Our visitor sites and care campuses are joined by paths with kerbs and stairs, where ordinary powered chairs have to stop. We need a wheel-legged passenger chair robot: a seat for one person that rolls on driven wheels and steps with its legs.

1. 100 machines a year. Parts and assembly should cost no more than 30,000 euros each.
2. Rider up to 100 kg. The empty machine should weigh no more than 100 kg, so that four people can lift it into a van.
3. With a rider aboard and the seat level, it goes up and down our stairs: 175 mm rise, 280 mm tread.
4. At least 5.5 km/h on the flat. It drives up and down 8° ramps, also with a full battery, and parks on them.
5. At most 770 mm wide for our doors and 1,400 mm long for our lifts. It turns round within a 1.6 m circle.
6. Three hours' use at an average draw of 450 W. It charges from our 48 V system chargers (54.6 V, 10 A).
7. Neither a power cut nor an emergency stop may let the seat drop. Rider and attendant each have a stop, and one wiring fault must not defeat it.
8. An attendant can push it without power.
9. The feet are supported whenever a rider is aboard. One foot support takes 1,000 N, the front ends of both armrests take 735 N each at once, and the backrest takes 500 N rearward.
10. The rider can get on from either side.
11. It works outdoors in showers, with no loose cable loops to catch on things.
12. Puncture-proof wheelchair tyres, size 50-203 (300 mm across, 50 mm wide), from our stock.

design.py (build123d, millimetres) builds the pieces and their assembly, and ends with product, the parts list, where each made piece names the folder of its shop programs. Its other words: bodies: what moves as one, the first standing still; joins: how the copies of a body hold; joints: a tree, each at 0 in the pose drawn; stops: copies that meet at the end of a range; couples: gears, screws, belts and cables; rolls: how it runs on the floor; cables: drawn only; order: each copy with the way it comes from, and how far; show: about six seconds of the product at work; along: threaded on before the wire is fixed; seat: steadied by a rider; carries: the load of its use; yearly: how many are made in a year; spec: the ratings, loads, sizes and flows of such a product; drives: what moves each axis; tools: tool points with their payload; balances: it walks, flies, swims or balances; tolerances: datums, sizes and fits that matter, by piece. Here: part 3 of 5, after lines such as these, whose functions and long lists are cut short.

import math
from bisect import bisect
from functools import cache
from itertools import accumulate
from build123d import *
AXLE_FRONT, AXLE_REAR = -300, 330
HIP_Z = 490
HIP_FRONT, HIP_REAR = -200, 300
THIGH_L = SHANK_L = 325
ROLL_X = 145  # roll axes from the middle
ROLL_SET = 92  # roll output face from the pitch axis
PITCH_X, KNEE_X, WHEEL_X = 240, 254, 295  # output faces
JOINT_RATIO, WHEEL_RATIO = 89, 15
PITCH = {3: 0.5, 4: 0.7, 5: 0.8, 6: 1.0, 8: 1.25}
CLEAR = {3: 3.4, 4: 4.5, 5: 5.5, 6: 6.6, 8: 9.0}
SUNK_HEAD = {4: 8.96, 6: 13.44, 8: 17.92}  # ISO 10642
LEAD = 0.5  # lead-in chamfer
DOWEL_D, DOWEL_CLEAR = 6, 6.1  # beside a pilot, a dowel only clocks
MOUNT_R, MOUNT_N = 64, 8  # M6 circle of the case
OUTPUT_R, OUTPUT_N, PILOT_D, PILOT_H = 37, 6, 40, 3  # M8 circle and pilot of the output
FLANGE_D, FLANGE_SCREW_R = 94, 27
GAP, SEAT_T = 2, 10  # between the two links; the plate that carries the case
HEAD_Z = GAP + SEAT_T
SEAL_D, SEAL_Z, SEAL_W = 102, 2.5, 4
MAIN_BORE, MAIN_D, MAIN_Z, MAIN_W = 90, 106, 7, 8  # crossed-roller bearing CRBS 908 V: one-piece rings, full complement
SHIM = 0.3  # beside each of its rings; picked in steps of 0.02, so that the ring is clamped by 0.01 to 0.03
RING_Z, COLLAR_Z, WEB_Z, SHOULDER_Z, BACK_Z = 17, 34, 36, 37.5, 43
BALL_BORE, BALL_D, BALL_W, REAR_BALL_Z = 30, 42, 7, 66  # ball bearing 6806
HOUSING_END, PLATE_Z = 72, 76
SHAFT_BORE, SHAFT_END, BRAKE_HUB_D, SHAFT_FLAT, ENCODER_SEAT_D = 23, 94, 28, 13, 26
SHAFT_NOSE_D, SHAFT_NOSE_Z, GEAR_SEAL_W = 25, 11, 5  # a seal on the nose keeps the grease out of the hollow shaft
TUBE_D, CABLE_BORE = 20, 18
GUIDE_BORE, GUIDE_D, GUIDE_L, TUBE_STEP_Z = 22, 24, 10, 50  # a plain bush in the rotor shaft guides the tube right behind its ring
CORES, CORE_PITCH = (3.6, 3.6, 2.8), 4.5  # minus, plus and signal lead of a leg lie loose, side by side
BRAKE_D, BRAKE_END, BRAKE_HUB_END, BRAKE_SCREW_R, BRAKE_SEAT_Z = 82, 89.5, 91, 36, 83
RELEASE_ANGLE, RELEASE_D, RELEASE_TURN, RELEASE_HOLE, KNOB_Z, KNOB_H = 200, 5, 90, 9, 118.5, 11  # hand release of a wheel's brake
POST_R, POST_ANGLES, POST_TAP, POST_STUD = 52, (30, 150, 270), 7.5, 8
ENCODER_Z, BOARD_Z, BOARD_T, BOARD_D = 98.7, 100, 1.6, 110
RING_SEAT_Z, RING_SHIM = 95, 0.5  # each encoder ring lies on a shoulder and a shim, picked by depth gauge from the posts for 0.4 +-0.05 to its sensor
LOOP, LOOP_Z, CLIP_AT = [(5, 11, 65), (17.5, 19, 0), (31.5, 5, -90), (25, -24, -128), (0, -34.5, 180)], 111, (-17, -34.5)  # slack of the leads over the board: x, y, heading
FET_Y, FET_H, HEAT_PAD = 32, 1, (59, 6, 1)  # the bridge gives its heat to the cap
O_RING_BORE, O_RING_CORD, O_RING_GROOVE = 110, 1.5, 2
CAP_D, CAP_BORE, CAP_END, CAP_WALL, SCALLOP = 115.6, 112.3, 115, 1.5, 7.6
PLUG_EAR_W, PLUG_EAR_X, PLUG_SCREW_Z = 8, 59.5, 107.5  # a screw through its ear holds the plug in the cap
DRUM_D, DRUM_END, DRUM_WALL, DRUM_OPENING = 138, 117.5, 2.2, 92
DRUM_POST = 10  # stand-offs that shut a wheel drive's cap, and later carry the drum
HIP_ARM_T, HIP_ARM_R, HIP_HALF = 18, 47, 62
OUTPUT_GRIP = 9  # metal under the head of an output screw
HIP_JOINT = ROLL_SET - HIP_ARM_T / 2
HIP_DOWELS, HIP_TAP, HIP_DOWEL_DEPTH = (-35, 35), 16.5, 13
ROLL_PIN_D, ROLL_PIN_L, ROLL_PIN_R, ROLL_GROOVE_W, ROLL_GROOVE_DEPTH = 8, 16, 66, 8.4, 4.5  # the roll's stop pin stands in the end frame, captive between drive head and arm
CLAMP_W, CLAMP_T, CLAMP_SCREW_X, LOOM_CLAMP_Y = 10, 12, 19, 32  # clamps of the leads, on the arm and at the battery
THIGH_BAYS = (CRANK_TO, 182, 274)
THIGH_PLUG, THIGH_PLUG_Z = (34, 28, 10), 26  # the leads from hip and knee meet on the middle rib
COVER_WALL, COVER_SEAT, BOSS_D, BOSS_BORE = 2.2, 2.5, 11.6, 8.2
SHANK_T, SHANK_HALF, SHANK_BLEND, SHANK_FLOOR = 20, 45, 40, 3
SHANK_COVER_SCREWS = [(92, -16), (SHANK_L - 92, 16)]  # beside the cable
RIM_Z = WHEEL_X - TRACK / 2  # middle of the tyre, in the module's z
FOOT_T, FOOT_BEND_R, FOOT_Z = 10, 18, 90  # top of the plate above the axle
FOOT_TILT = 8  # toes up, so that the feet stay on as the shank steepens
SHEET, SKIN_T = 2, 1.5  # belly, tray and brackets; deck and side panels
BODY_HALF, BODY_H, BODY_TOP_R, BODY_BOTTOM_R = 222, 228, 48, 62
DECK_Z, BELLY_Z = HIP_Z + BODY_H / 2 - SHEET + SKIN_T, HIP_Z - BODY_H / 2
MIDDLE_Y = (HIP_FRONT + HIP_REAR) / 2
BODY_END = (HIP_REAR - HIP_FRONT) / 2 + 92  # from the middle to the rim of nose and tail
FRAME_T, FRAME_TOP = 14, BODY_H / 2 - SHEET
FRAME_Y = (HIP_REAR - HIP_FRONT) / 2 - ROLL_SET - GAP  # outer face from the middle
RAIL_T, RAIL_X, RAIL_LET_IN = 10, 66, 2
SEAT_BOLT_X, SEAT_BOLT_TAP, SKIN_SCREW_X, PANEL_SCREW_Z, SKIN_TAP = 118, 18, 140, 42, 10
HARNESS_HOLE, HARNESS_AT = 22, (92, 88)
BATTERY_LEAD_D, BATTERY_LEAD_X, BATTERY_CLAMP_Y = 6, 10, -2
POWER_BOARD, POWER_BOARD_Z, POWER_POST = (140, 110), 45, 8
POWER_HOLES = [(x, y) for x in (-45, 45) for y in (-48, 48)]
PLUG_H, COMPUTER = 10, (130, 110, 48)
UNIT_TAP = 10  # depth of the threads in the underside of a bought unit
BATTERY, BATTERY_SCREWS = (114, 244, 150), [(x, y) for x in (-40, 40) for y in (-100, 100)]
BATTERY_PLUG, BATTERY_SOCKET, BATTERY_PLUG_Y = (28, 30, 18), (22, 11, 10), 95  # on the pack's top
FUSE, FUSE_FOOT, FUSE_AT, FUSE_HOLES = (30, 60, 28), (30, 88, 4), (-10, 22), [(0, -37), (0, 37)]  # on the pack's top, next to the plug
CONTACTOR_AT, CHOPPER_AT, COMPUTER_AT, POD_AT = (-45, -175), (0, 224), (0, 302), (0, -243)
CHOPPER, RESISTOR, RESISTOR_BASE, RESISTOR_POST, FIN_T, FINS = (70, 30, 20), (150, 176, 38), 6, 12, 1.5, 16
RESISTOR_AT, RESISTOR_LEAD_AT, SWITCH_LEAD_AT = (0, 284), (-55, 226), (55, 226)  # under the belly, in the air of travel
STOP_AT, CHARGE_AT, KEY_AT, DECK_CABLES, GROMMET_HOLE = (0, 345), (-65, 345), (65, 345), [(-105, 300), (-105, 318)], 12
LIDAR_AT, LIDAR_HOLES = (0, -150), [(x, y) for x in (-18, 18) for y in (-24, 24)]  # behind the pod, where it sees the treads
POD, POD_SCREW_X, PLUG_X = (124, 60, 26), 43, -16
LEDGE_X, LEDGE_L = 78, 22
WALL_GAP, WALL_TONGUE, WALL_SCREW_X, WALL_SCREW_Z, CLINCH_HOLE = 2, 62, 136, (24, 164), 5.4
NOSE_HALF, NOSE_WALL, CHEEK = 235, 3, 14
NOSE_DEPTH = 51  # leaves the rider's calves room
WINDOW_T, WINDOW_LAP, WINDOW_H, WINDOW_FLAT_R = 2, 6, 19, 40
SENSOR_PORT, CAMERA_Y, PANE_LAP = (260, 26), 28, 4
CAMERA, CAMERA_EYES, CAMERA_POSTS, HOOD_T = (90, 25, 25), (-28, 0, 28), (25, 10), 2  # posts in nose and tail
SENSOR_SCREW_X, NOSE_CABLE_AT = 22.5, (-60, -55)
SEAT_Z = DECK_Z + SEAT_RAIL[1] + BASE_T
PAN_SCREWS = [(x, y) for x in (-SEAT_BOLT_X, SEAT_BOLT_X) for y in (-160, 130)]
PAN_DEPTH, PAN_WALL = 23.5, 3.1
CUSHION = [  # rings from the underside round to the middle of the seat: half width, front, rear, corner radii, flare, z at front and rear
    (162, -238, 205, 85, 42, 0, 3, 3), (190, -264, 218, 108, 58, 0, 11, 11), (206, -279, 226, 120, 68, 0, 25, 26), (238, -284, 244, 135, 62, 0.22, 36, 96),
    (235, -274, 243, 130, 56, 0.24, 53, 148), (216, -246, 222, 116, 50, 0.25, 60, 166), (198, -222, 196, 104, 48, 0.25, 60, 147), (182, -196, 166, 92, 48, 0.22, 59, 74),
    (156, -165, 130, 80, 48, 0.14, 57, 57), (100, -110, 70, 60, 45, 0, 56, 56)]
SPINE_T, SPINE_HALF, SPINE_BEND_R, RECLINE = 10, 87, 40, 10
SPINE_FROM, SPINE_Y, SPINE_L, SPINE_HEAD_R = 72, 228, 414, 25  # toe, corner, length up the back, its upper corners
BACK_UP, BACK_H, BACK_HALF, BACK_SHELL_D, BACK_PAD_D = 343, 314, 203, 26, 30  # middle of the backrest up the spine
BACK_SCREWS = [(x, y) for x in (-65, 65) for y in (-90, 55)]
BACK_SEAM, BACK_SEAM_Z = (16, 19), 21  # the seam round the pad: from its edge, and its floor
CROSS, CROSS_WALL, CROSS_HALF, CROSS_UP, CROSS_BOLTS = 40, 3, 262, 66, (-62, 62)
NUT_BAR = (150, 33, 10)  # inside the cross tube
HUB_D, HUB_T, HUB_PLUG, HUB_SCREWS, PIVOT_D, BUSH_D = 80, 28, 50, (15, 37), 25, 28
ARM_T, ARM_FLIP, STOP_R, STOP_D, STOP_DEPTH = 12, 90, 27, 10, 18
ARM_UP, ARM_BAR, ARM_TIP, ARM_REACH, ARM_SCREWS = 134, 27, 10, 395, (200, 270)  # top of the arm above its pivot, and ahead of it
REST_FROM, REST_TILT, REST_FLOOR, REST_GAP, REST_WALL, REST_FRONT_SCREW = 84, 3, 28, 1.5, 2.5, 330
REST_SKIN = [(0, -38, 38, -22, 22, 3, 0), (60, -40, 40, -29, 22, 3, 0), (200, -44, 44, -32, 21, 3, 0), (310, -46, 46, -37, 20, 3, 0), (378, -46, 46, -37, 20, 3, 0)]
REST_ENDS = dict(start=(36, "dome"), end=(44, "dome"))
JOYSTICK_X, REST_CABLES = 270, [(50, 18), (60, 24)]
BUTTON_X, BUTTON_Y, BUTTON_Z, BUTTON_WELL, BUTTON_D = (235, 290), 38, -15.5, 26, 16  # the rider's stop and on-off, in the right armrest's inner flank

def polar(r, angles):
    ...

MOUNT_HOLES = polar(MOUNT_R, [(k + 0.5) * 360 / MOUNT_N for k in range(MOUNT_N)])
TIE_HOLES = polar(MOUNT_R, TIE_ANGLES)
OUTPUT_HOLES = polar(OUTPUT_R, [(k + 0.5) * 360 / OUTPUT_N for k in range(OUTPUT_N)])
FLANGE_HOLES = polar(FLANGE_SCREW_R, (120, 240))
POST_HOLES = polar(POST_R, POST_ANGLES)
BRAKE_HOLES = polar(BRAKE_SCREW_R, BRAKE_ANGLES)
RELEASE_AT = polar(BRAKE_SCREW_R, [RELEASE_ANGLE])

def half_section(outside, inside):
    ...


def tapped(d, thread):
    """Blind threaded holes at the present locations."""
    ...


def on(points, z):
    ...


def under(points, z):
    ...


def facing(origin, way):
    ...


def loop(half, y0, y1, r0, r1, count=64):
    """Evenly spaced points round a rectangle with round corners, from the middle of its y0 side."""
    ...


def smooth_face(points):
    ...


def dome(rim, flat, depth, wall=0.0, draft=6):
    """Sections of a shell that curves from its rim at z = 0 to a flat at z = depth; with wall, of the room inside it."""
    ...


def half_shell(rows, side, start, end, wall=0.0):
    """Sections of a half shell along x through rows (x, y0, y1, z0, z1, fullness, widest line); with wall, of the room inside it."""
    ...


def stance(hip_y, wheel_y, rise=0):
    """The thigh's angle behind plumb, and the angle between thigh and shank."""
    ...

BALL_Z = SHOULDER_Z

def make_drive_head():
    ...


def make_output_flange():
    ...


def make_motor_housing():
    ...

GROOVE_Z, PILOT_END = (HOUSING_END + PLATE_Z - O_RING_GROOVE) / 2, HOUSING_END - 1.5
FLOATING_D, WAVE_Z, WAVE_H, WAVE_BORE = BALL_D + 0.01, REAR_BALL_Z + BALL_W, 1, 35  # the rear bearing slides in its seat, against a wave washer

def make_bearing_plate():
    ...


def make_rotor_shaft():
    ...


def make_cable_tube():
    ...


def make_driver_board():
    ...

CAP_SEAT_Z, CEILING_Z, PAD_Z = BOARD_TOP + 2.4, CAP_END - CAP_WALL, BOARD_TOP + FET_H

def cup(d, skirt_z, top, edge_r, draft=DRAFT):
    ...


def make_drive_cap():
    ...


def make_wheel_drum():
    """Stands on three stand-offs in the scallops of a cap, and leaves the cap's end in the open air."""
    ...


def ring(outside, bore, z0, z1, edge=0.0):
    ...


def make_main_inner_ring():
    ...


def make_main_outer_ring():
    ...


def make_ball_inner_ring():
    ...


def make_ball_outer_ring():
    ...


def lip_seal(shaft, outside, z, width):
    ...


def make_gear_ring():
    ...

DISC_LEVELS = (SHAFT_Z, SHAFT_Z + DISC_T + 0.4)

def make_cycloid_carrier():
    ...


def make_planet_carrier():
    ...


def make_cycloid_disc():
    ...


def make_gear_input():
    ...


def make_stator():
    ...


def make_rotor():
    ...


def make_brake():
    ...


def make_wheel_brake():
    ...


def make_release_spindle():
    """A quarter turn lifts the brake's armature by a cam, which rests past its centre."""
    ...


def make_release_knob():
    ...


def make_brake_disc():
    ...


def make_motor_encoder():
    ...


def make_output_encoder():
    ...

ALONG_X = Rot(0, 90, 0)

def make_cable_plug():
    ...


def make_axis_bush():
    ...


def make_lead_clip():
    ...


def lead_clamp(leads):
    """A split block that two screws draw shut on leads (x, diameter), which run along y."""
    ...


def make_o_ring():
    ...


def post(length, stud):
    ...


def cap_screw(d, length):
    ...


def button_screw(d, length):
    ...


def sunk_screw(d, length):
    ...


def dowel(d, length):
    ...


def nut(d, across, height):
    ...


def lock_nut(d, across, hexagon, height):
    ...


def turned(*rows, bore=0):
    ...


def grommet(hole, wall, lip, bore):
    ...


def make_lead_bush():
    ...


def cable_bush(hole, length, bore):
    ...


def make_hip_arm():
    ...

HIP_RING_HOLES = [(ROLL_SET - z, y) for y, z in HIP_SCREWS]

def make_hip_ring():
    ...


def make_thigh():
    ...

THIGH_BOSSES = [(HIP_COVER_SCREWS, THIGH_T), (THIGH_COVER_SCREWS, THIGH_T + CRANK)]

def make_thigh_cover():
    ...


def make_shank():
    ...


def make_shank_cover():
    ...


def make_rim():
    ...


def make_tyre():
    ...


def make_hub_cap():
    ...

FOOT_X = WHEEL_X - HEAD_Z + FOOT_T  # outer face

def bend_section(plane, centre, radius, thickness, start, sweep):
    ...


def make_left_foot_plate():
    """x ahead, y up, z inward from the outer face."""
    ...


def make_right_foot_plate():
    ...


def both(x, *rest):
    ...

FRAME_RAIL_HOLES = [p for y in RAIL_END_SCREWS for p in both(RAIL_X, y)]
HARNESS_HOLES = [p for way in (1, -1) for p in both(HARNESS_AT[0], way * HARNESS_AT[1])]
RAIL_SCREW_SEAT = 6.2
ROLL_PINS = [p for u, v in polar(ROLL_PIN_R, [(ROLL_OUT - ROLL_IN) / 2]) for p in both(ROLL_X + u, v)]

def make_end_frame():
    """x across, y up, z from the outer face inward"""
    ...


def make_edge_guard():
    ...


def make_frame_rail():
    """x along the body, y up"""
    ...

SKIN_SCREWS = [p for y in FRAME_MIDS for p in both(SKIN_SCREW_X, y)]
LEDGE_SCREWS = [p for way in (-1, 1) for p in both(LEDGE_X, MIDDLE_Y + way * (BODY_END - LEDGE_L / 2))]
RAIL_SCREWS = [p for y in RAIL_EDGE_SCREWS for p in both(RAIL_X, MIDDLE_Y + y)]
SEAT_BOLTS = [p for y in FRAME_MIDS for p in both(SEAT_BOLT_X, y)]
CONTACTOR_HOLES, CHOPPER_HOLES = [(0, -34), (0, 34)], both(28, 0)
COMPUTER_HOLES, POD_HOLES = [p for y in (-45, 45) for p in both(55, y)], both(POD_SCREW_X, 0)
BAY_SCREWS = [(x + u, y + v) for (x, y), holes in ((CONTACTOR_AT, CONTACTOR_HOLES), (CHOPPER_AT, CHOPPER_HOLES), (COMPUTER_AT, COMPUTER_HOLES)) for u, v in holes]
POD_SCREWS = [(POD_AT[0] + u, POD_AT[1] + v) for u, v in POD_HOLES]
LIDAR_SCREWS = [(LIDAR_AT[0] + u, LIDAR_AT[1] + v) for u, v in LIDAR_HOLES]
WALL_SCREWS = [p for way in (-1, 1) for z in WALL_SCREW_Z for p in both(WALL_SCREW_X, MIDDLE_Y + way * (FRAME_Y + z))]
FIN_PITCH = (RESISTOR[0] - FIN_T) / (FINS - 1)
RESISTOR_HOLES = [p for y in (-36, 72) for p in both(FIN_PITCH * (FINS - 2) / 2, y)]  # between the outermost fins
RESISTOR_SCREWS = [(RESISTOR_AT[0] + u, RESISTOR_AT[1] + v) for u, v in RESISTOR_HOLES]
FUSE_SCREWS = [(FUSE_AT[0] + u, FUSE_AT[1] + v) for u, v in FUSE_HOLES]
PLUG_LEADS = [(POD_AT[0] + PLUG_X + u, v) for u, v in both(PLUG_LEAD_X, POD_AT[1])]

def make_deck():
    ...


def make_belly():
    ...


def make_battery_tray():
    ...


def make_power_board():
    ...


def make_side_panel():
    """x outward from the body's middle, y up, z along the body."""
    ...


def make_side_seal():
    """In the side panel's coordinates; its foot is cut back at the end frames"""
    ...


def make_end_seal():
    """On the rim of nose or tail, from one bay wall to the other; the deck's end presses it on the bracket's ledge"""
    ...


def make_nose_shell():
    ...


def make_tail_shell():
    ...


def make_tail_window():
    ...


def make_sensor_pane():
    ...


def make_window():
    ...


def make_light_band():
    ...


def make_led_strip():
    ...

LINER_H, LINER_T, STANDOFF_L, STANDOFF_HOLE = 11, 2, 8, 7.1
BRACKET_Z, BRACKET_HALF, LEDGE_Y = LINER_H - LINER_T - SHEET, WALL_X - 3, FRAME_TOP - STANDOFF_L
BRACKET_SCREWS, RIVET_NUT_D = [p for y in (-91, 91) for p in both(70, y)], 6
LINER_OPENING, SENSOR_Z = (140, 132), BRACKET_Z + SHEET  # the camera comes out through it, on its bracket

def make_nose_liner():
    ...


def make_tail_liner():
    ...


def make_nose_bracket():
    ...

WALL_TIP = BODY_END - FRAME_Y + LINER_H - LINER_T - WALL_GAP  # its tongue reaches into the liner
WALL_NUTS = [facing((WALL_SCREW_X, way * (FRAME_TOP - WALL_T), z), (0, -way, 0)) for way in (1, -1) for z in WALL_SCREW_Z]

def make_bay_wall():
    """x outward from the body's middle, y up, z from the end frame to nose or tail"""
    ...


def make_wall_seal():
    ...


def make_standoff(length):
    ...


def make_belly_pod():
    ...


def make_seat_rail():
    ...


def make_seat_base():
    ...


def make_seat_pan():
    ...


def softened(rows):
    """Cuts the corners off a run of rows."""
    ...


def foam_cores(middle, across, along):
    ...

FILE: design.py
@cache
def make_seat_cushion():
    rings = []
    for half, y0, y1, r0, r1, flare, z0, z1 in softened(CUSHION):
        along = [(p, (p.Y - y0) / (y1 - y0)) for p in loop(half, y0, y1, r0, r1, 48)]
        rings.append(smooth_face([Vector(p.X * (1 + flare * (t - 0.5)), p.Y, z0 + (z1 - z0) * t) for p, t in along]))
    with BuildPart() as part:
        loft(rings)
        with on(PAN_SCREWS + SEAT_BOLTS, 0):  # room for the screw heads
            Cone(11, 9, 8, align=(Align.CENTER, Align.CENTER, Align.MIN), mode=Mode.SUBTRACT)
        foam_cores((0, -16, 2), 4, 8)
    return part.part


SPINE_FACE = Plane((0, SPINE_Y, DECK_Z + SPINE_T), x_dir=(1, 0, 0), z_dir=(0, -math.cos(math.radians(RECLINE)), math.sin(math.radians(RECLINE))))  # front face; y runs up it
SPINE_TANGENT = SPINE_BEND_R * math.tan(math.radians(90 - RECLINE) / 2)


def spine_foot():
    with BuildSketch() as sketch:
        with Locations((0, SPINE_FROM)):
            Rectangle(2 * SPINE_HALF, SPINE_Y - SPINE_TANGENT - SPINE_FROM, align=(Align.CENTER, Align.MIN))
        fillet(sketch.vertices().group_by(Axis.Y)[0], 12)
        with Locations(*RAIL_SCREWS[4:]):
            Circle(CLEAR[6] / 2, mode=Mode.SUBTRACT)
        with Locations((0, 104)):
            RectangleRounded(90, 40, 15, mode=Mode.SUBTRACT)
    return sketch.sketch


def spine_upright():
    with BuildSketch() as sketch:
        with Locations((0, SPINE_TANGENT)):
            Rectangle(2 * SPINE_HALF, SPINE_L - SPINE_TANGENT, align=(Align.CENTER, Align.MIN))
        fillet(sketch.vertices().group_by(Axis.Y)[-1], SPINE_HEAD_R)
        with Locations(*[(x, CROSS_UP) for x in CROSS_BOLTS]):
            Circle(CLEAR[8] / 2, mode=Mode.SUBTRACT)
        with Locations(*[(x, BACK_UP + y) for x, y in BACK_SCREWS]):
            Circle(5 / 2, mode=Mode.SUBTRACT)
        with Locations((0, BACK_UP - 39)):
            RectangleRounded(108, 194, 25, mode=Mode.SUBTRACT)
        with Locations((0, CROSS_UP + 52)):
            RectangleRounded(96, 44, 20, mode=Mode.SUBTRACT)
    return sketch.sketch


@cache
def make_spine():
    """The origin lies on the deck."""
    with BuildPart() as part:
        extrude(spine_foot(), SPINE_T)
        extrude(bend_section(Plane.YZ.offset(-SPINE_HALF), (SPINE_Y - SPINE_TANGENT, SPINE_T + SPINE_BEND_R), SPINE_BEND_R, SPINE_T, 270, 90 - RECLINE), 2 * SPINE_HALF, dir=(1, 0, 0))
        extrude(Pos(0, 0, -DECK_Z) * (SPINE_FACE * spine_upright()), SPINE_T, dir=-SPINE_FACE.z_dir)
    return part.part


def back_outline(inset):
    half, high = BACK_HALF - inset, BACK_H / 2 - inset
    points = loop(half, -high, high, max(62 - inset, 25), max(68 - inset, 25))
    return [Vector(p.X * (1.045 - 0.04 * p.Y / high - 0.045 * (p.Y / high) ** 2), p.Y * (1 - 0.045 * (p.X / half) ** 2)) for p in points]


def back_sections(wall=0.0):
    return dome(back_outline(0), back_outline(42), BACK_SHELL_D, wall, draft=8)


@cache
def make_back_shell():
    with BuildPart() as part:
        loft(back_sections())
        loft(back_sections(PAN_WALL), mode=Mode.SUBTRACT)
        with on(BACK_SCREWS, BACK_SHELL_D):
            Hole(CLEAR[5] / 2)
    return part.part


@cache
def make_back_pad():
    """z = 0 at the shell's rim, +z toward the rider."""
    rows = [(46, PAN_WALL - BACK_SHELL_D), (20, -16), (5, -4), (3, 10), (16, BACK_PAD_D - 2), (50, BACK_PAD_D + 1), (90, BACK_PAD_D + 2)]
    with BuildPart() as part:
        loft([smooth_face([p + Vector(0, 0, z) for p in back_outline(inset)]) for inset, z in softened(rows)])
        extrude(Pos(0, 0, BACK_SEAM_Z) * (smooth_face(back_outline(BACK_SEAM[0])) - smooth_face(back_outline(BACK_SEAM[1]))), BACK_PAD_D, dir=(0, 0, 1), mode=Mode.SUBTRACT)
        with on(BACK_SCREWS, rows[0][1] - 1):  # room for the screw heads
            Cone(8, 6.5, 5, align=(Align.CENTER, Align.CENTER, Align.MIN), mode=Mode.SUBTRACT)
        foam_cores((0, -17, rows[0][1] - 1), 6, 2)
        foam_cores((0, 85, rows[0][1] - 1), 5, 1)
    return part.part


@cache
def make_cross_tube():
    with BuildPart() as part:
        with BuildSketch(Plane.YZ):
            Rectangle(CROSS, CROSS)
            Rectangle(CROSS - 2 * CROSS_WALL, CROSS - 2 * CROSS_WALL, mode=Mode.SUBTRACT)
        extrude(amount=CROSS_HALF, both=True)
        with on([(x, 0) for x in CROSS_BOLTS], CROSS / 2):
            Hole(CLEAR[8] / 2, CROSS_WALL)
        with Locations(*[p for x in HUB_SCREWS for p in both(CROSS_HALF - x, 0)]):
            Hole(CLEAR[6] / 2)
    return part.part


@cache
def make_nut_bar():
    with BuildPart() as part:
        Box(*NUT_BAR, align=(Align.CENTER, Align.CENTER, Align.MAX))
        with Locations(*[(x, 0) for x in CROSS_BOLTS]):
            Hole(8 / 2)
    return part.part


PLUG_D, PLUG_SQUARE = 45, CROSS - 2 * CROSS_WALL - 0.3  # its square carries the armrest's torque into the tube
PIVOT_END = HUB_T + ARM_T + 0.2
HUB_OUTSIDE = [(PLUG_D, -HUB_PLUG, 6.5), (PLUG_D, 0), (HUB_D - 26, 0), (HUB_D, 13), (HUB_D, HUB_T, LEAD), (PIVOT_D - 0.05, HUB_T), (PIVOT_D - 0.05, PIVOT_END, LEAD)]
HUB_BORE, HUB_BORE_END = 25, 12
HUB_INSIDE = [(HUB_BORE, -HUB_PLUG), (HUB_BORE, HUB_BORE_END - HUB_BORE / 2 * math.tan(math.radians(20))), (0, HUB_BORE_END), (0, PIVOT_END)]
PIVOT_TAP, STOP_ANGLES = 21, (0, 180)
STOP_HOLES = polar(STOP_R, STOP_ANGLES)


@cache
def make_arm_hub():
    with BuildPart() as part:
        revolve(half_section(HUB_OUTSIDE, HUB_INSIDE), Axis.Z)
        with BuildSketch():
            Circle(PLUG_D)
            Rectangle(PLUG_SQUARE, PLUG_SQUARE, mode=Mode.SUBTRACT)
        extrude(amount=-HUB_PLUG, mode=Mode.SUBTRACT)
        with Locations((0, 0, PIVOT_END)):
            tapped(8, PIVOT_TAP)
        with on(STOP_HOLES, HUB_T):
            Hole(STOP_D / 2, STOP_DEPTH)
        with Locations(*[facing((0, 0, -z), (1, 0, 0)) for z in HUB_SCREWS]):
            Hole(CLEAR[6] / 2)
    return part.part


@cache
def make_arm():
    """x ahead of the pivot, y up."""
    knuckle = ARM_SCREWS[0] - 22
    with BuildPart() as part:
        with BuildSketch() as sketch:
            Circle(HUB_D / 2)
            Polygon((-12, 22), (18, -22), (knuckle, ARM_UP - ARM_BAR), (ARM_SCREWS[1] + 10, ARM_UP - ARM_BAR), (ARM_REACH, ARM_UP - ARM_TIP), (ARM_REACH, ARM_UP), (knuckle - 45, ARM_UP), align=None)
            fillet(sketch.vertices().filter_by(lambda v: 0 < v.X < ARM_REACH and 0 < v.Y or 30 < v.X < 60), 16)
            Circle(BUSH_D / 2, mode=Mode.SUBTRACT)
            for angle in STOP_ANGLES:
                down = angle + RECLINE + REST_TILT
                SlotArc(Edge.make_circle(STOP_R, Plane.XY, down - ARM_FLIP, down), STOP_D + 0.1, mode=Mode.SUBTRACT)
        extrude(amount=ARM_T / 2, both=True)
        with Locations(*[facing((x, ARM_UP, 0), (0, 1, 0)) for x in ARM_SCREWS]):
            Hole(CLEAR[5] / 2)
    return part.part


PIVOT_CAP_OUTSIDE = [(HUB_D - 8, 0, 0.3), (HUB_D - 8, 3), (HUB_D - 30, 6)]
PIVOT_CAP_INSIDE = [(CLEAR[8], 0), (CLEAR[8], 6 - (SUNK_HEAD[8] - CLEAR[8]) / 2), (SUNK_HEAD[8], 6)]


@cache
def make_pivot_cap():
    with BuildPart() as part:
        revolve(half_section(PIVOT_CAP_OUTSIDE, PIVOT_CAP_INSIDE), Axis.Z)
    return part.part


REST_BOSSES = [(x - REST_FROM, 0) for x in ARM_SCREWS]


def button_well(y0, y1, wall=0.0):
    with BuildPart() as part:
        with BuildSketch(Plane.XZ.offset(-y1)):
            with Locations((sum(BUTTON_X) / 2, BUTTON_Z)):
                SlotCenterToCenter(BUTTON_X[1] - BUTTON_X[0], BUTTON_WELL + 2 * wall)
        extrude(amount=y1 - y0)
    return part.part


BUTTON_SEATS = [facing((x, BUTTON_Y, BUTTON_Z), (0, 1, 0)) for x in BUTTON_X]


def armrest_tray(buttons):
    with BuildPart() as room:
        loft(half_shell(REST_SKIN, -1, wall=REST_WALL, **REST_ENDS))
        if buttons:
            add(button_well(BUTTON_Y - REST_WALL, 60, REST_WALL), mode=Mode.SUBTRACT)
            add(button_well(18, BUTTON_Y - REST_WALL))
    with BuildPart() as bed:  # for the arm
        loft(half_shell(REST_SKIN, -1, wall=1, **REST_ENDS))
        with Locations((ARM_REACH - REST_FROM + 3, 0, 3 - REST_FLOOR)):
            Box(248, ARM_T + 6, 15, align=(Align.MAX, Align.CENTER, Align.MAX), mode=Mode.INTERSECT)
    with BuildPart() as part:
        loft(half_shell(REST_SKIN, -1, **REST_ENDS))
        if buttons:
            add(button_well(18, BUTTON_Y, REST_WALL - 0.3))
            add(button_well(BUTTON_Y, 60), mode=Mode.SUBTRACT)
            with Locations(*BUTTON_SEATS):
                Hole((BUTTON_D + 0.3) / 2, 2 * REST_WALL)
        add(room.part, mode=Mode.SUBTRACT)
        with on(REST_BOSSES, 0):
            Cylinder(9, REST_FLOOR + 1.5, align=(Align.CENTER, Align.CENTER, Align.MAX))
        with Locations((REST_FRONT_SCREW, 0, 0)):
            Cylinder(7, 35.5, align=(Align.CENTER, Align.CENTER, Align.MAX))
        add(bed.part)
        with Locations((ARM_REACH - REST_FROM + 0.5, 0, -REST_FLOOR)):
            Box(295, ARM_T + 0.6, 12, align=(Align.MAX, Align.CENTER, Align.MAX), mode=Mode.SUBTRACT)
        with on(REST_BOSSES, 0):
            Hole(CLEAR[5] / 2)
        with under([(REST_FRONT_SCREW, 0)], -40):
            CounterBoreHole(CLEAR[5] / 2, 5, 36)
        if buttons:
            with on(REST_CABLES, 8 - REST_FLOOR):  # for the cables of joystick and buttons
                Hole(3.5, 16)
    return part.part


@cache
def make_armrest_tray():
    return armrest_tray(False)


@cache
def make_control_tray():
    return armrest_tray(True)

def armrest_top(joystick):
    with BuildPart() as part:
        loft(half_shell(REST_SKIN, 1, **REST_ENDS))
        loft(half_shell(REST_SKIN, 1, wall=REST_WALL, **REST_ENDS), mode=Mode.SUBTRACT)
        for spot, top in zip([*REST_BOSSES, (REST_FRONT_SCREW, 0)], (20.5, 20, 18.8)):
            with Locations((*spot, -REST_GAP)):
                Cylinder(7, top + REST_GAP, align=(Align.CENTER, Align.CENTER, Align.MIN))
                Hole(6 / 2, 12)
        if joystick:
            with Locations((JOYSTICK_X, 0, 16)):
                Cylinder(14, 5, align=(Align.CENTER, Align.CENTER, Align.MIN))
                Hole(12.3 / 2)
    return part.part


@cache
def make_left_armrest():
    return armrest_top(False)


@cache
def make_right_armrest():
    return armrest_top(True)


# ================================================================ bought electrics
def case(size, holes, d, radius=4):
    """A housed unit that stands on z = 0, with threaded holes in its underside."""
    with BuildPart() as part:
        with BuildSketch():
            RectangleRounded(size[0], size[1], radius)
        extrude(amount=size[2])
        with on(holes, 0):
            Hole(d / 2, UNIT_TAP)
    return part.part


def make_contactor():
    with BuildPart() as part:
        add(case((44, 80, UNIT_TAP), CONTACTOR_HOLES, 4, 12))
        Cylinder(21, 50, align=(Align.CENTER, Align.CENTER, Align.MIN))
        with on(both(11, 0), 50):
            Cylinder(4, 9, align=(Align.CENTER, Align.CENTER, Align.MIN))
    return part.part


def make_computer():
    with BuildPart() as part:
        add(case(COMPUTER, COMPUTER_HOLES, 4))
        with Locations((0, 0, COMPUTER[2])):
            with GridLocations(10, 1, 12, 1):
                Box(6, COMPUTER[1], 24, mode=Mode.SUBTRACT)
    return part.part


def make_camera():
    with BuildPart() as part:
        add(case(CAMERA, both(SENSOR_SCREW_X, 0), 3, 12))
        with on([(x, 0) for x in CAMERA_EYES], CAMERA[2]):
            Hole(5, 1)
    return part.part


def make_camera_hood():
    """Parts the projector from the lenses, right up to the pane."""
    with BuildPart() as part:
        with BuildSketch():
            RectangleRounded(*CAMERA[:2], 12)
            with Locations(*[(x, 0) for x in CAMERA_EYES]):
                Circle(9, mode=Mode.SUBTRACT)
        extrude(amount=HOOD_T)
    return part.part


def make_lidar():
    with BuildPart() as part:
        add(case((65, 65, 36), LIDAR_HOLES, 3, 8))
        add(cup(46, 36, 60, 20))
    return part.part


def block(size, z=0.0):
    with BuildPart() as part:
        with BuildSketch(Plane.XY.offset(z)):
            RectangleRounded(size[0], size[1], 2)
        extrude(amount=size[2])
    return part.part


BATTERY_TOP = Pos(0, BATTERY_PLUG_Y, BATTERY[2])


def make_battery():
    with BuildPart() as part:
        add(case(BATTERY, BATTERY_SCREWS, 4, 6))
        add(BATTERY_TOP * block(BATTERY_SOCKET, -BATTERY_SOCKET[2]), mode=Mode.SUBTRACT)
        with on(FUSE_SCREWS, BATTERY[2]):
            Hole(4 / 2, 8)
    return part.part


def make_main_fuse():
    with BuildPart() as part:
        add([block(FUSE), block(FUSE_FOOT)])
        with Locations(*FUSE_HOLES):
            Hole(CLEAR[4] / 2)
    return part.part


def make_braking_resistor():
    with BuildPart() as part:
        Box(*RESISTOR[:2], RESISTOR_BASE, align=(Align.CENTER, Align.CENTER, Align.MIN))
        with GridLocations(FIN_PITCH, 1, FINS, 1):
            Box(FIN_T, *RESISTOR[1:], align=(Align.CENTER, Align.CENTER, Align.MIN))
        with Locations(*RESISTOR_HOLES):
            Hole(CLEAR[4] / 2)
    return part.part


def make_battery_plug():
    with BuildPart() as part:
        add([block(BATTERY_PLUG), block(BATTERY_SOCKET, -BATTERY_SOCKET[2])])
        chamfer(part.edges().group_by(Axis.Z)[0], LEAD)
    return part.part


def make_converter():
    with BuildPart() as part:
        with BuildSketch():
            RectangleRounded(104, 110, 5)
        extrude(amount=6)
        with BuildSketch():
            RectangleRounded(76, 100, 4)
        extrude(amount=22)
        with Locations(*POWER_HOLES):
            Hole(CLEAR[3] / 2)
    return part.part


# ================================================================ where everything stands
X, Y, Z = Vector(1, 0, 0), Vector(0, 1, 0), Vector(0, 0, 1)
FLIP = Rot(180, 0, 0)


def frame(origin, x_dir, z_dir):
    return Location(Plane(origin, x_dir=x_dir, z_dir=z_dir))


def point(place, *at):
    return (place * Pos(*at)).position


def way_of(place, *way):
    return point(place, *way) - place.position


def behind_plumb(angle):
    return Vector(0, math.sin(math.radians(angle)), -math.cos(math.radians(angle)))


class Leg:
    """One leg. side: 1 on the rider's left. inward: the way along y from its hip to the body's middle."""

    def __init__(self, name, side, hip_y, wheel_y):
        self.name, self.side, self.inward = name, side, 1 if hip_y < MIDDLE_Y else -1
        self.hip_y, self.wheel_y = hip_y, wheel_y
        self.thigh_angle, self.knee_angle = stance(hip_y, wheel_y)
        down, on_to_wheel, out, back = behind_plumb(self.thigh_angle), behind_plumb(self.thigh_angle + self.knee_angle - 180), X * side, Y * self.inward
        hip = Vector(0, hip_y, HIP_Z)
        knee = hip + down * THIGH_L
        axle = knee + on_to_wheel * SHANK_L
        roll, pitch, knee, axle = hip + out * ROLL_X + back * ROLL_SET, hip + out * PITCH_X, knee + out * KNEE_X, axle + out * WHEEL_X
        self.cases = [frame(roll, Z, back), frame(pitch, -Z, -out), frame(knee, on_to_wheel, -out), frame(axle, -on_to_wheel, -out)]
        self.outputs = [frame(roll, out, back), frame(pitch, -down, -out), frame(knee, down, -out), frame(axle, Z, -out)]
        self.hip_arm, self.hip_ring = frame(roll, out, -back), frame(pitch, back, -out) * Pos(0, 0, GAP)
        self.thigh, self.shank = frame(pitch, down, out), self.cases[2] * Pos(0, 0, GAP)
        self.foot = frame(axle + out * (FOOT_X - WHEEL_X), -Y * side, -out) * Rot(0, 0, side * FOOT_TILT)
        self.clamp = frame(roll - back * HIP_ARM_T - Z * LOOM_CLAMP_Y, out, -back)


LEGS = [Leg(f"{end} {hand}", side, hip_y, wheel_y) for end, hip_y, wheel_y in (("front", HIP_FRONT, AXLE_FRONT), ("rear", HIP_REAR, AXLE_REAR)) for hand, side in (("left", 1), ("right", -1))]
AXES = [(leg, k) for leg in LEGS for k in range(3)] + [(leg, 3) for leg in LEGS]  # twelve joints, then four wheels
CASES, OUTPUTS = [leg.cases[k] for leg, k in AXES], [leg.outputs[k] for leg, k in AXES]
JOINTS, WHEELS = slice(0, 12), slice(12, 16)
BUSH_TURNS = (90, 0, 180)  # of the row of leads in the output of roll, pitch and knee
FOOT_SCREW_HOLES = [[h for h in MOUNT_HOLES if way_of(leg.cases[3], *h, 0).Y < -MOUNT_R / 2] if leg.inward > 0 else [] for leg in LEGS]
END_FRAMES = [frame((0, MIDDLE_Y - way * FRAME_Y, HIP_Z), -X * way, Y * way) for way in (1, -1)]
RAILS = [frame((x - RAIL_T / 2, MIDDLE_Y, HIP_Z), Y, X) for x in (RAIL_X, -RAIL_X)]
PANELS = [frame((0, MIDDLE_Y, HIP_Z), X * side, -Y * side) for side in (1, -1)]
WALLS = [frame((0, MIDDLE_Y - leg.inward * FRAME_Y, HIP_Z), X * leg.side, -Y * leg.inward) for leg in LEGS]
NOSES = [frame((0, MIDDLE_Y - way * BODY_END, HIP_Z), X * way, -Y * way) for way in (1, -1)]
WINDOW_Z = NOSE_DEPTH - NOSE_WALL - WINDOW_T
CAMERAS = [place * Pos(0, CAMERA_Y, SENSOR_Z + length) for place, length in zip(NOSES, CAMERA_POSTS)]
BATTERY_PLACE = Pos(0, MIDDLE_Y, BELLY_Z)
FUSE_PLACE = BATTERY_PLACE * Pos(*FUSE_AT, BATTERY[2])
BATTERY_CLAMP = END_FRAMES[0] * Pos(0, BATTERY_CLAMP_Y, FRAME_T)
FLOOR_Z, RESISTOR_Z = BELLY_Z + SHEET, BELLY_Z + SHEET - RESISTOR_POST
POWER_PLACE = END_FRAMES[0] * Pos(0, POWER_BOARD_Z, 0) * Rot(0, 180, 0)
CONVERTER_PLACE = END_FRAMES[1] * Pos(0, POWER_BOARD_Z, 0) * Rot(0, 180, 0)
PLUG_PLACE = Pos(POD_AT[0] + PLUG_X, POD_AT[1], BELLY_Z - POD[2]) * FLIP
BACK_PLACE = Location(SPINE_FACE) * Pos(0, BACK_UP, BACK_SHELL_D)
CROSS_PLACE = Location(SPINE_FACE) * Pos(0, CROSS_UP, -SPINE_T - CROSS / 2)
HUBS = [frame(point(CROSS_PLACE, side * CROSS_HALF, 0, 0), -SPINE_FACE.z_dir * side, X * side) for side in (1, -1)]
ARMS = [frame(point(hub, 0, 0, HUB_T + 0.1 + ARM_T / 2), behind_plumb(REST_TILT - 90), -X) for hub in HUBS]
RESTS = [arm * Pos(REST_FROM, ARM_UP + REST_FLOOR, 0) * Rot(-90, 0, 0) for arm in ARMS]
JOYSTICK_PLACE = RESTS[1] * Pos(JOYSTICK_X, 0, 21 + REST_GAP)
BUTTONS = [RESTS[1] * seat for seat in BUTTON_SEATS]


def each(places, shape, points=((0, 0),), z=0.0, turn=Location()):
    """Copies of a shape at the given points of every place."""
    return [place * Pos(x, y, z) * turn * shape for place in places for x, y in points]


WORLD = [Location()]

if __name__ == "__main__":
    inner_ball, outer_ball, gear_ring, gear_input = make_ball_inner_ring(), make_ball_outer_ring(), make_gear_ring(), make_gear_input()
    disc, insert = make_cycloid_disc(), turned((5, -8), (5, 0), bore=4)
    assembly = Compound(children=[
        *each(END_FRAMES, make_end_frame()),  # End frame
        *each(END_FRAMES, cable_bush(HARNESS_HOLE, FRAME_T, HARNESS_HOLE - 3), HARNESS_HOLES),  # Frame cable bush
        END_FRAMES[0] * make_edge_guard(),  # Edge guard-1
        BATTERY_CLAMP * lead_clamp(both(BATTERY_LEAD_X, BATTERY_LEAD_D)),  # Battery lead clamp-1
        *each([leg.clamp for leg in LEGS], lead_clamp([(k * CORE_PITCH, CORES[0]) for k in (-1, 0, 1)])),  # Loom clamp
        *each([*(leg.clamp for leg in LEGS), BATTERY_CLAMP], button_screw(4, 20), both(CLAMP_SCREW_X, 0), CLAMP_T),  # Clamp screw
        *each(END_FRAMES, dowel(ROLL_PIN_D, ROLL_PIN_L), ROLL_PINS, SEAT_T - ROLL_PIN_L - 0.1),  # Roll stop pin
        *each(RAILS, make_frame_rail()),  # Frame rail
        *each(END_FRAMES, cap_screw(6, 20), FRAME_RAIL_HOLES, RAIL_SCREW_SEAT, FLIP),  # Rail screw
        *each(CASES, make_motor_housing()),  # Motor housing
        *each(CASES, make_stator()),  # Motor stator
        *each(CASES, make_rotor_shaft()),  # Rotor shaft
        *each(CASES, make_rotor()),  # Motor rotor
        *[place * Pos(0, 0, z) * inner_ball for place in CASES for z in (BALL_Z, REAR_BALL_Z)],  # Rotor bearing inner ring
        *[place * Pos(0, 0, z) * outer_ball for place in CASES for z in (BALL_Z, REAR_BALL_Z)],  # Rotor bearing outer ring
        *each(CASES, ring(BALL_D - 0.5, WAVE_BORE, WAVE_Z, WAVE_Z + WAVE_H)),  # Wave washer
        *each(CASES, make_bearing_plate()),  # Bearing plate
        *each(CASES, make_lead_bush()),  # Lead bush
        *each(CASES, post(BOARD_Z - PLATE_Z, POST_STUD), POST_HOLES, PLATE_Z),  # Board post
        *each(CASES[JOINTS], make_brake()),  # Brake
        *each(CASES[JOINTS], make_brake_disc()),  # Brake disc
        *each(CASES[WHEELS], make_wheel_brake()),  # Wheel brake
        *each(CASES[WHEELS], make_brake_disc()),  # Wheel brake disc
        *each(CASES[WHEELS], make_release_spindle(), RELEASE_AT),  # Release spindle
        *each(CASES[WHEELS], make_release_knob(), RELEASE_AT),  # Release knob
        *each(CASES[WHEELS], grommet(RELEASE_HOLE, CAP_WALL, 1, RELEASE_D), RELEASE_AT, CAP_END),  # Release grommet
        *each(CASES[JOINTS], grommet(RELEASE_HOLE, CAP_WALL, 1, 0), RELEASE_AT, CAP_END),  # Blind grommet
        *each(CASES, cap_screw(3, 12), BRAKE_HOLES, BRAKE_SEAT_Z),  # Brake screw
        *each(CASES, make_motor_encoder()),  # Motor encoder ring
        *each(CASES, ring(37, ENCODER_SEAT_D + 0.1, 0, RING_SHIM), z=BRAKE_HUB_END),  # Motor ring shim
        *each(CASES[JOINTS], gear_input),  # Cycloid eccentric
        *each(CASES[JOINTS], gear_ring),  # Cycloid pin ring
        *[place * Pos(0, 0, z) * disc for place in OUTPUTS[JOINTS] for z in DISC_LEVELS],  # Cycloid disc
        *each(OUTPUTS[JOINTS], make_cycloid_carrier()),  # Cycloid carrier
        *each(CASES[WHEELS], gear_input),  # Sun gear
        *each(CASES[WHEELS], gear_ring),  # Ring gear
        *each(OUTPUTS[WHEELS], make_planet_carrier()),  # Planet carrier
        *each(OUTPUTS, make_main_inner_ring(), z=MAIN_Z),  # Output bearing inner ring
        *each(CASES, make_main_outer_ring(), z=MAIN_Z),  # Output bearing outer ring
        *each(OUTPUTS, ring(MAIN_BORE + 6, MAIN_BORE + 0.1, 0, SHIM), z=MAIN_Z + MAIN_W),  # Inner shim
        *each(CASES, ring(MAIN_D - 0.1, MAIN_D - 6, -SHIM, 0), z=MAIN_Z),  # Outer shim
        *each(OUTPUTS, lip_seal(SHAFT_NOSE_D, PILOT_D, MAIN_Z + PILOT_H, GEAR_SEAL_W)),  # Gear seal
        *each(OUTPUTS, dowel(DOWEL_D, 20), [(OUTPUT_R, 0)], MAIN_Z + 7 - 20),  # Output dowel
        *each(OUTPUTS, make_output_flange()),  # Output flange
        *each(OUTPUTS, sunk_screw(4, 16), FLANGE_HOLES, 0, FLIP),  # Flange screw
        *each(OUTPUTS[JOINTS], make_cable_tube()),  # Cable tube
        *each(CASES[JOINTS], ring(GUIDE_D, GUIDE_BORE, SHAFT_END - GUIDE_L, SHAFT_END, 0.2)),  # Tube bush
        *each([leg.outputs[k] * Rot(0, 0, turn) for leg in LEGS for k, turn in enumerate(BUSH_TURNS)], make_axis_bush(), z=-PILOT_H),  # Axis cable bush
        *each(OUTPUTS[WHEELS], cable_bush(CABLE_BORE, 4, 0), z=-PILOT_H),  # Axis blanking plug
        *each(OUTPUTS[JOINTS], make_output_encoder()),  # Output encoder ring
        *each(OUTPUTS[JOINTS], ring(28, TUBE_D + 0.1, 0, RING_SHIM), z=RING_SEAT_Z),  # Output ring shim
        *each(CASES, make_drive_head()),  # Drive head
        *each(CASES, lip_seal(FLANGE_D, SEAL_D, SEAL_Z, SEAL_W)),  # Output seal
        *each(CASES, sunk_screw(4, 30), TIE_HOLES, HEAD_Z, FLIP),  # Tie screw
        *each(CASES, make_driver_board(), z=BOARD_Z),  # Driver board
        *each(CASES[JOINTS], make_lead_clip(), [CLIP_AT]),  # Lead clip
        *each(CASES, block(HEAT_PAD), [(0, FET_Y)], PAD_Z),  # Heat pad
        *each(CASES, make_o_ring(), z=GROOVE_Z + O_RING_GROOVE / 2),  # Cap O-ring
        *each(CASES, make_drive_cap()),  # Drive cap
        *each(CASES[WHEELS], make_wheel_drum()),  # Wheel drum
        *each(CASES[JOINTS], cap_screw(3, 12), POST_HOLES, CAP_SEAT_Z),  # Cap screw
        *each(CASES[WHEELS], post(DRUM_POST, DRUM_POST), POST_HOLES, CAP_SEAT_Z),  # Drum post
        *each(CASES[WHEELS], button_screw(3, 8), POST_HOLES, DRUM_END),  # Drum screw
        *each(CASES, make_cable_plug()),  # Cable plug
        *each(CASES, button_screw(3, 8), [(PLUG_EAR_X, 0)], PLUG_SCREW_Z, ALONG_X),  # Plug screw, thread lock
        *each(CASES[JOINTS], cap_screw(6, 40), MOUNT_HOLES, BACK_Z),  # Case screw
        *[place * Pos(*h, HEAD_Z) * FLIP * cap_screw(6, 40) for place, taken in zip(CASES[WHEELS], FOOT_SCREW_HOLES) for h in MOUNT_HOLES if h not in taken],  # Wheel drive screw
        *[place * Pos(*h, HEAD_Z - FOOT_T) * FLIP * button_screw(6, 50) for place, taken in zip(CASES[WHEELS], FOOT_SCREW_HOLES) for h in taken],  # Foot plate screw
        *each(OUTPUTS, cap_screw(8, 25), OUTPUT_HOLES, -OUTPUT_GRIP, FLIP),  # Output screw
        *[leg.hip_arm * make_hip_arm() for leg in LEGS],  # Hip arm
        *[leg.hip_ring * make_hip_ring() for leg in LEGS],  # Hip ring
        *each([leg.hip_ring for leg in LEGS], dowel(DOWEL_D, 20), [(HIP_JOINT, y) for y in HIP_DOWELS], SEAT_T + HIP_DOWEL_DEPTH - 21),  # Hip dowel
        *each([leg.hip_ring for leg in LEGS], sunk_screw(8, 25), HIP_RING_HOLES, 0, FLIP),  # Hip screw
        *[leg.thigh * make_thigh() for leg in LEGS],  # Thigh
        *each([leg.thigh for leg in LEGS], block(THIGH_PLUG), [(THIGH_BAYS[1], 0)], THIGH_PLUG_Z),  # Thigh plug
        *[leg.thigh * make_thigh_cover() for leg in LEGS],  # Thigh cover
        *[leg.thigh * Pos(x, y, z + COVER_SEAT) * button_screw(4, 10) for leg in LEGS for screws, z in THIGH_BOSSES for x, y in screws],  # Thigh cover screw
        *[leg.shank * make_shank() for leg in LEGS],  # Shank
        *[leg.shank * make_shank_cover() for leg in LEGS],  # Shank cover
        *each([leg.shank for leg in LEGS], button_screw(4, 10), SHANK_COVER_SCREWS, SHANK_T + COVER_SEAT),  # Shank cover screw
        *each(OUTPUTS[WHEELS], make_rim()),  # Rim
        *each(OUTPUTS[WHEELS], make_tyre(), z=RIM_Z),  # Tyre
        *each(OUTPUTS[WHEELS], make_hub_cap()),  # Hub cap
        LEGS[0].foot * make_left_foot_plate(),  # Left foot plate-1
        LEGS[1].foot * make_right_foot_plate(),  # Right foot plate-1
        *each(PANELS, make_side_panel()),  # Side panel
        *each(PANELS, make_side_seal()),  # Side seal
        *[place * Pos(BODY_HALF - SHEET + SKIN_T, y, z) * Rot(0, 90, 0) * button_screw(4, 10) for place in PANELS for y in (-PANEL_SCREW_Z, PANEL_SCREW_Z) for z in (FRAME_T / 2 - FRAME_Y, FRAME_Y - FRAME_T / 2)],  # Panel screw, thread lock
        Pos(0, 0, BELLY_Z) * make_belly(),  # Belly-1
        *each(WORLD, button_screw(4, 10), SKIN_SCREWS + LEDGE_SCREWS + WALL_SCREWS, BELLY_Z, FLIP),  # Belly screw, thread lock
        Pos(0, 0, DECK_Z - SKIN_T) * make_deck(),  # Deck-1
        *each(WORLD, button_screw(4, 10), SKIN_SCREWS + LEDGE_SCREWS + WALL_SCREWS, DECK_Z),  # Deck screw, thread lock
        *each(WORLD, grommet(GROMMET_HOLE, SKIN_T, 1, 6), DECK_CABLES, DECK_Z),  # Deck grommet
        *each(WORLD, grommet(GROMMET_HOLE, SHEET, 1, BATTERY_LEAD_D), [*PLUG_LEADS, RESISTOR_LEAD_AT], FLOOR_Z),  # Belly grommet
        Pos(*SWITCH_LEAD_AT, FLOOR_Z) * grommet(GROMMET_HOLE, SHEET, 1, 4),  # Belly signal grommet-1
        *each(WALLS, make_bay_wall()),  # Bay wall
        *each([place * seat for place in WALLS for seat in WALL_NUTS], turned((CLINCH_HOLE, -0.9), (CLINCH_HOLE, 0), (7.9, 0), (7.9, 2), bore=4)),  # Wall nut
        *each([place * end for place in WALLS for end in (Location(), Pos(0, 0, WALL_TIP + WALL_GAP) * FLIP)], make_wall_seal()),  # Wall seal
        *each(WORLD, button_screw(6, 16), RAIL_SCREWS[:4], DECK_Z),  # Deck rail screw, thread lock
        Pos(0, MIDDLE_Y, BELLY_Z - SHEET) * make_battery_tray(),  # Battery tray-1
        BATTERY_PLACE * make_battery(),  # Battery-1
        BATTERY_PLACE * BATTERY_TOP * make_battery_plug(),  # Battery plug-1
        *each([Pos(0, MIDDLE_Y, 0)], button_screw(4, 10), BATTERY_SCREWS, BELLY_Z - SHEET, FLIP),  # Battery screw, thread lock
        *each(WORLD, button_screw(6, 16), RAIL_SCREWS, BELLY_Z - SHEET, FLIP),  # Tray screw, thread lock
        Pos(*CONTACTOR_AT, FLOOR_Z) * make_contactor(),  # Contactor-1
        FUSE_PLACE * make_main_fuse(),  # Main fuse-1
        *each([FUSE_PLACE], button_screw(4, 10), FUSE_HOLES, FUSE_FOOT[2]),  # Holder screw
        Pos(*CHOPPER_AT, FLOOR_Z) * case(CHOPPER, CHOPPER_HOLES, 4, 1),  # Brake chopper-1
        Pos(*RESISTOR_AT, RESISTOR_Z) * Rot(0, 180, 0) * make_braking_resistor(),  # Braking resistor-1
        *each(WORLD, make_standoff(RESISTOR_POST), RESISTOR_SCREWS, FLOOR_Z, FLIP),  # Belly stand-off
        *each(WORLD, button_screw(4, 20), RESISTOR_SCREWS, RESISTOR_Z - RESISTOR_BASE, FLIP),  # Resistor screw, thread lock
        Pos(*COMPUTER_AT, FLOOR_Z) * make_computer(),  # Computer-1
        *each(WORLD, button_screw(4, 10), BAY_SCREWS, BELLY_Z, FLIP),  # Bay screw, thread lock
        Pos(*POD_AT, BELLY_Z) * make_belly_pod(),  # Belly pod-1
        *each(WORLD, insert, POD_SCREWS, BELLY_Z),  # Pod insert
        *each(WORLD, button_screw(4, 10), POD_SCREWS, FLOOR_Z),  # Pod screw
        PLUG_PLACE * turned((22, -20), (22, 0), (30, 0), (30, 5), (26, 7), (26, 20, 3)),  # Service plug-1
        Pos(*STOP_AT, DECK_Z) * turned((22, -45), (22, 0), (30, 0), (30, 12), (20, 12), (20, 18), (40, 18), (40, 24), (30, 30)),  # Stop button-1
        Pos(*CHARGE_AT, DECK_Z) * turned((22, -25), (22, 0), (29, 0), (29, 8, 1)),  # Charge socket-1
        Pos(*KEY_AT, DECK_Z) * turned((22, -40), (22, 0), (29, 0), (29, 9, 1)),  # Key switch-1
        *[place * FLIP * nut(22, 27, 5) for place in (PLUG_PLACE * Pos(0, 0, -2.5), *(Pos(*at, DECK_Z - SKIN_T) for at in (STOP_AT, CHARGE_AT, KEY_AT)))],  # Panel nut
        *each([POWER_PLACE], post(POWER_POST, 6), POWER_HOLES),  # Power board post
        POWER_PLACE * Pos(0, 0, POWER_POST) * make_power_board(),  # Power board-1
        *each([POWER_PLACE], cap_screw(3, 6), POWER_HOLES, POWER_POST + BOARD_T),  # Power board screw
        CONVERTER_PLACE * make_converter(),  # Converter-1
        *each([CONVERTER_PLACE], cap_screw(3, 12), POWER_HOLES, 6),  # Converter screw
        NOSES[0] * make_nose_shell(),  # Nose shell-1
        NOSES[0] * Pos(0, 0, WINDOW_Z) * make_window(),  # Window-1
        NOSES[0] * Pos(0, 0, WINDOW_Z + WINDOW_H - 2 * WINDOW_T) * make_sensor_pane(),  # Sensor pane-1
        NOSES[0] * Pos(0, 0, WINDOW_Z + WINDOW_T) * make_light_band(),  # Light band-1
        NOSES[0] * Pos(0, 0, WINDOW_Z + WINDOW_T) * make_led_strip(),  # LED strip-1
        NOSES[0] * make_nose_liner(),  # Nose liner-1
        NOSES[1] * make_tail_shell(),  # Tail shell-1
        NOSES[1] * Pos(0, 0, WINDOW_Z) * make_tail_window(),  # Tail window-1
        NOSES[1] * make_tail_liner(),  # Tail liner-1
        *each(NOSES, make_nose_bracket()),  # Nose bracket
        *each(NOSES, make_end_seal()),  # End seal
        *each(NOSES, grommet(GROMMET_HOLE, SHEET, 1, 4), [(0, CAMERA_Y)], SENSOR_Z),  # Camera grommet
        *[place * Pos(x, way * LEDGE_Y, -LEDGE_L / 2) * Rot(-90 * way, 0, 0) * make_standoff(STANDOFF_L) for place in NOSES for x in (LEDGE_X, -LEDGE_X) for way in (1, -1)],  # Ledge stand-off
        *each(NOSES, button_screw(4, 10), BRACKET_SCREWS, BRACKET_Z, FLIP),  # Liner screw
        *each(NOSES, turned((RIVET_NUT_D, -LINER_T), (RIVET_NUT_D, 0), (9, 0), (9, 1.2), (RIVET_NUT_D, 1.2), (RIVET_NUT_D, 7), bore=4), BRACKET_SCREWS, LINER_H),  # Liner nut
        *each(NOSES[:1], post(CAMERA_POSTS[0], 6), both(SENSOR_SCREW_X, CAMERA_Y), SENSOR_Z + CAMERA_POSTS[0], FLIP),  # Nose camera post
        *each(NOSES[1:], post(CAMERA_POSTS[1], 6), both(SENSOR_SCREW_X, CAMERA_Y), SENSOR_Z + CAMERA_POSTS[1], FLIP),  # Tail camera post
        *each(CAMERAS, make_camera()),  # Depth camera
        *each(CAMERAS, make_camera_hood(), z=CAMERA[2]),  # Camera hood
        Pos(*LIDAR_AT, BELLY_Z) * FLIP * make_lidar(),  # Lidar-1
        *each(NOSES, cap_screw(3, 6), both(SENSOR_SCREW_X, CAMERA_Y), BRACKET_Z, FLIP),  # Camera screw
        *each(WORLD, cap_screw(3, 6), LIDAR_SCREWS, FLOOR_Z),  # Lidar screw
        Pos(0, 0, DECK_Z) * make_spine(),  # Spine-1
        *each(WORLD, button_screw(6, 25), RAIL_SCREWS[4:], DECK_Z + SPINE_T),  # Spine screw
        *each(WORLD, make_seat_rail(), both(SEAT_BOLT_X, 0), DECK_Z),  # Seat rail
        Pos(0, 0, SEAT_Z) * make_seat_base(),  # Seat base-1
        *each(WORLD, button_screw(8, 35), SEAT_BOLTS, SEAT_Z),  # Seat bolt
        Pos(0, 0, SEAT_Z + PAN_DEPTH) * Rot(0, 180, 0) * make_seat_pan(),  # Seat pan-1
        *each(WORLD, button_screw(5, 12), PAN_SCREWS, SEAT_Z + PAN_WALL),  # Pan screw
        Pos(0, 0, SEAT_Z) * make_seat_cushion(),  # Seat cushion-1
        BACK_PLACE * Rot(0, 180, 0) * make_back_shell(),  # Back shell-1

        *each([BACK_PLACE], button_screw(5, 12), BACK_SCREWS, PAN_WALL - BACK_SHELL_D),  # Back screw
        BACK_PLACE * make_back_pad(),  # Back pad-1
        CROSS_PLACE * make_cross_tube(),  # Cross tube-1
        CROSS_PLACE * Pos(0, 0, CROSS / 2 - CROSS_WALL) * make_nut_bar(),  # Nut bar-1
        *each([CROSS_PLACE], button_screw(8, 35), [(x, 0) for x in CROSS_BOLTS], CROSS / 2 + SPINE_T),  # Cross bolt
        *each(HUBS, make_arm_hub()),  # Arm hub
        *each([CROSS_PLACE], button_screw(6, 50), [(side * (CROSS_HALF - x), 0) for side in (1, -1) for x in HUB_SCREWS], CROSS / 2),  # Hub bolt
        *each([CROSS_PLACE], lock_nut(6, 10, 5.2, 7), [(side * (CROSS_HALF - x), 0) for side in (1, -1) for x in HUB_SCREWS], -CROSS / 2, FLIP),  # Hub nut
        *each(HUBS, dowel(STOP_D, 28), STOP_HOLES, HUB_T - STOP_DEPTH + 1),  # Stop pin
        *each(ARMS, make_arm()),  # Arm
        *each(ARMS, ring(BUSH_D, PIVOT_D, -ARM_T / 2, ARM_T / 2, 0.3)),  # Arm bush
        *each(HUBS, make_pivot_cap(), z=PIVOT_END),  # Pivot cap
        *each(HUBS, sunk_screw(8, 25), z=PIVOT_END + 6),  # Pivot screw
        RESTS[0] * make_armrest_tray(),  # Armrest tray-1
        RESTS[1] * make_control_tray(),  # Control tray-1
        RESTS[0] * Pos(0, 0, REST_GAP) * make_left_armrest(),  # Left armrest-1
        RESTS[1] * Pos(0, 0, REST_GAP) * make_right_armrest(),  # Right armrest-1
        *each(RESTS, turned((6, -10), (6, 0), bore=5), [*REST_BOSSES, (REST_FRONT_SCREW, 0)], 0, FLIP),  # Armrest insert
        *each(RESTS, button_screw(5, 60), REST_BOSSES, -REST_FLOOR - ARM_BAR, FLIP),  # Armrest screw
        *each(RESTS, button_screw(5, 12), [(REST_FRONT_SCREW, 0)], -4, FLIP),  # Armrest front screw
        JOYSTICK_PLACE * turned((12, -16), (12, 0), (18, 0), (18, 2), (8, 4), (8, 8), (14, 11), (14, 15), (8, 17)),  # Joystick-1
        JOYSTICK_PLACE * Pos(0, 0, -5) * FLIP * nut(12, 18, 6),  # Joystick nut-1
        BUTTONS[0] * turned((BUTTON_D, -20), (BUTTON_D, 0), (19, 0), (19, 5), (14, 5), (14, 9), (24, 9), (24, 13), (17, 16)),  # Rider stop button-1
        BUTTONS[1] * turned((BUTTON_D, -20), (BUTTON_D, 0), (19, 0), (19, 4), (14, 4), (14, 9, LEAD)),  # On-off button-1
        *each(BUTTONS, nut(BUTTON_D, 19, 3), z=-REST_WALL, turn=FLIP),  # Button nut
    ])


# ================================================================ the product
def made(name, material, finish):
    return name, {"folder": name.lower().replace(" ", "_"), "material": material, "finish": finish}


def bought(name, what, material=None, finish=None, grams=None, threads=None):
    facts = {"material": material, "finish": finish, "grams": grams, "threads": threads}
    return name, {"bought": what, **{k: v for k, v in facts.items() if v}}


def thread(d, points, z0, z1, male=False, pitch=None):
    return [{"male": male, "d": d, "pitch": pitch or PITCH[d], "from": [x, y, z0], "to": [x, y, z1]} for x, y in points]


def post_threads(length, stud):
    return thread(3, AXIS, 0, -stud, True) + thread(3, AXIS, length, max(1, length - 9))


AXIS = [(0, 0)]
AL, AL7075, SHEET_AL = "aluminium 6061-T6", "aluminium 7075-T6", "aluminium 5052-H32"
BLACK, DARK, WHITE, PEARL, SILVER = "#1c1d21 paint", "#3b3f44 paint", "#f4f3ec paint", "#dedbd8 paint", "#c9ccce paint"
DYED_BLACK, DYED_GREY = "#1c1d21 anodised aluminium", "#3b3f44 anodised aluminium"
MOTOR = "frameless brushless motor 98 x 16, 48 V, 2.2 N m rated, 6.5 N m peak, with thermistor"
CYCLOID = f"cycloidal reducer set, size 100, {JOINT_RATIO}:1, 170 N m rated, 420 N m peak"
PLANETARY = f"two-stage planetary gearbox set, size 100, {WHEEL_RATIO}:1, 90 N m peak"
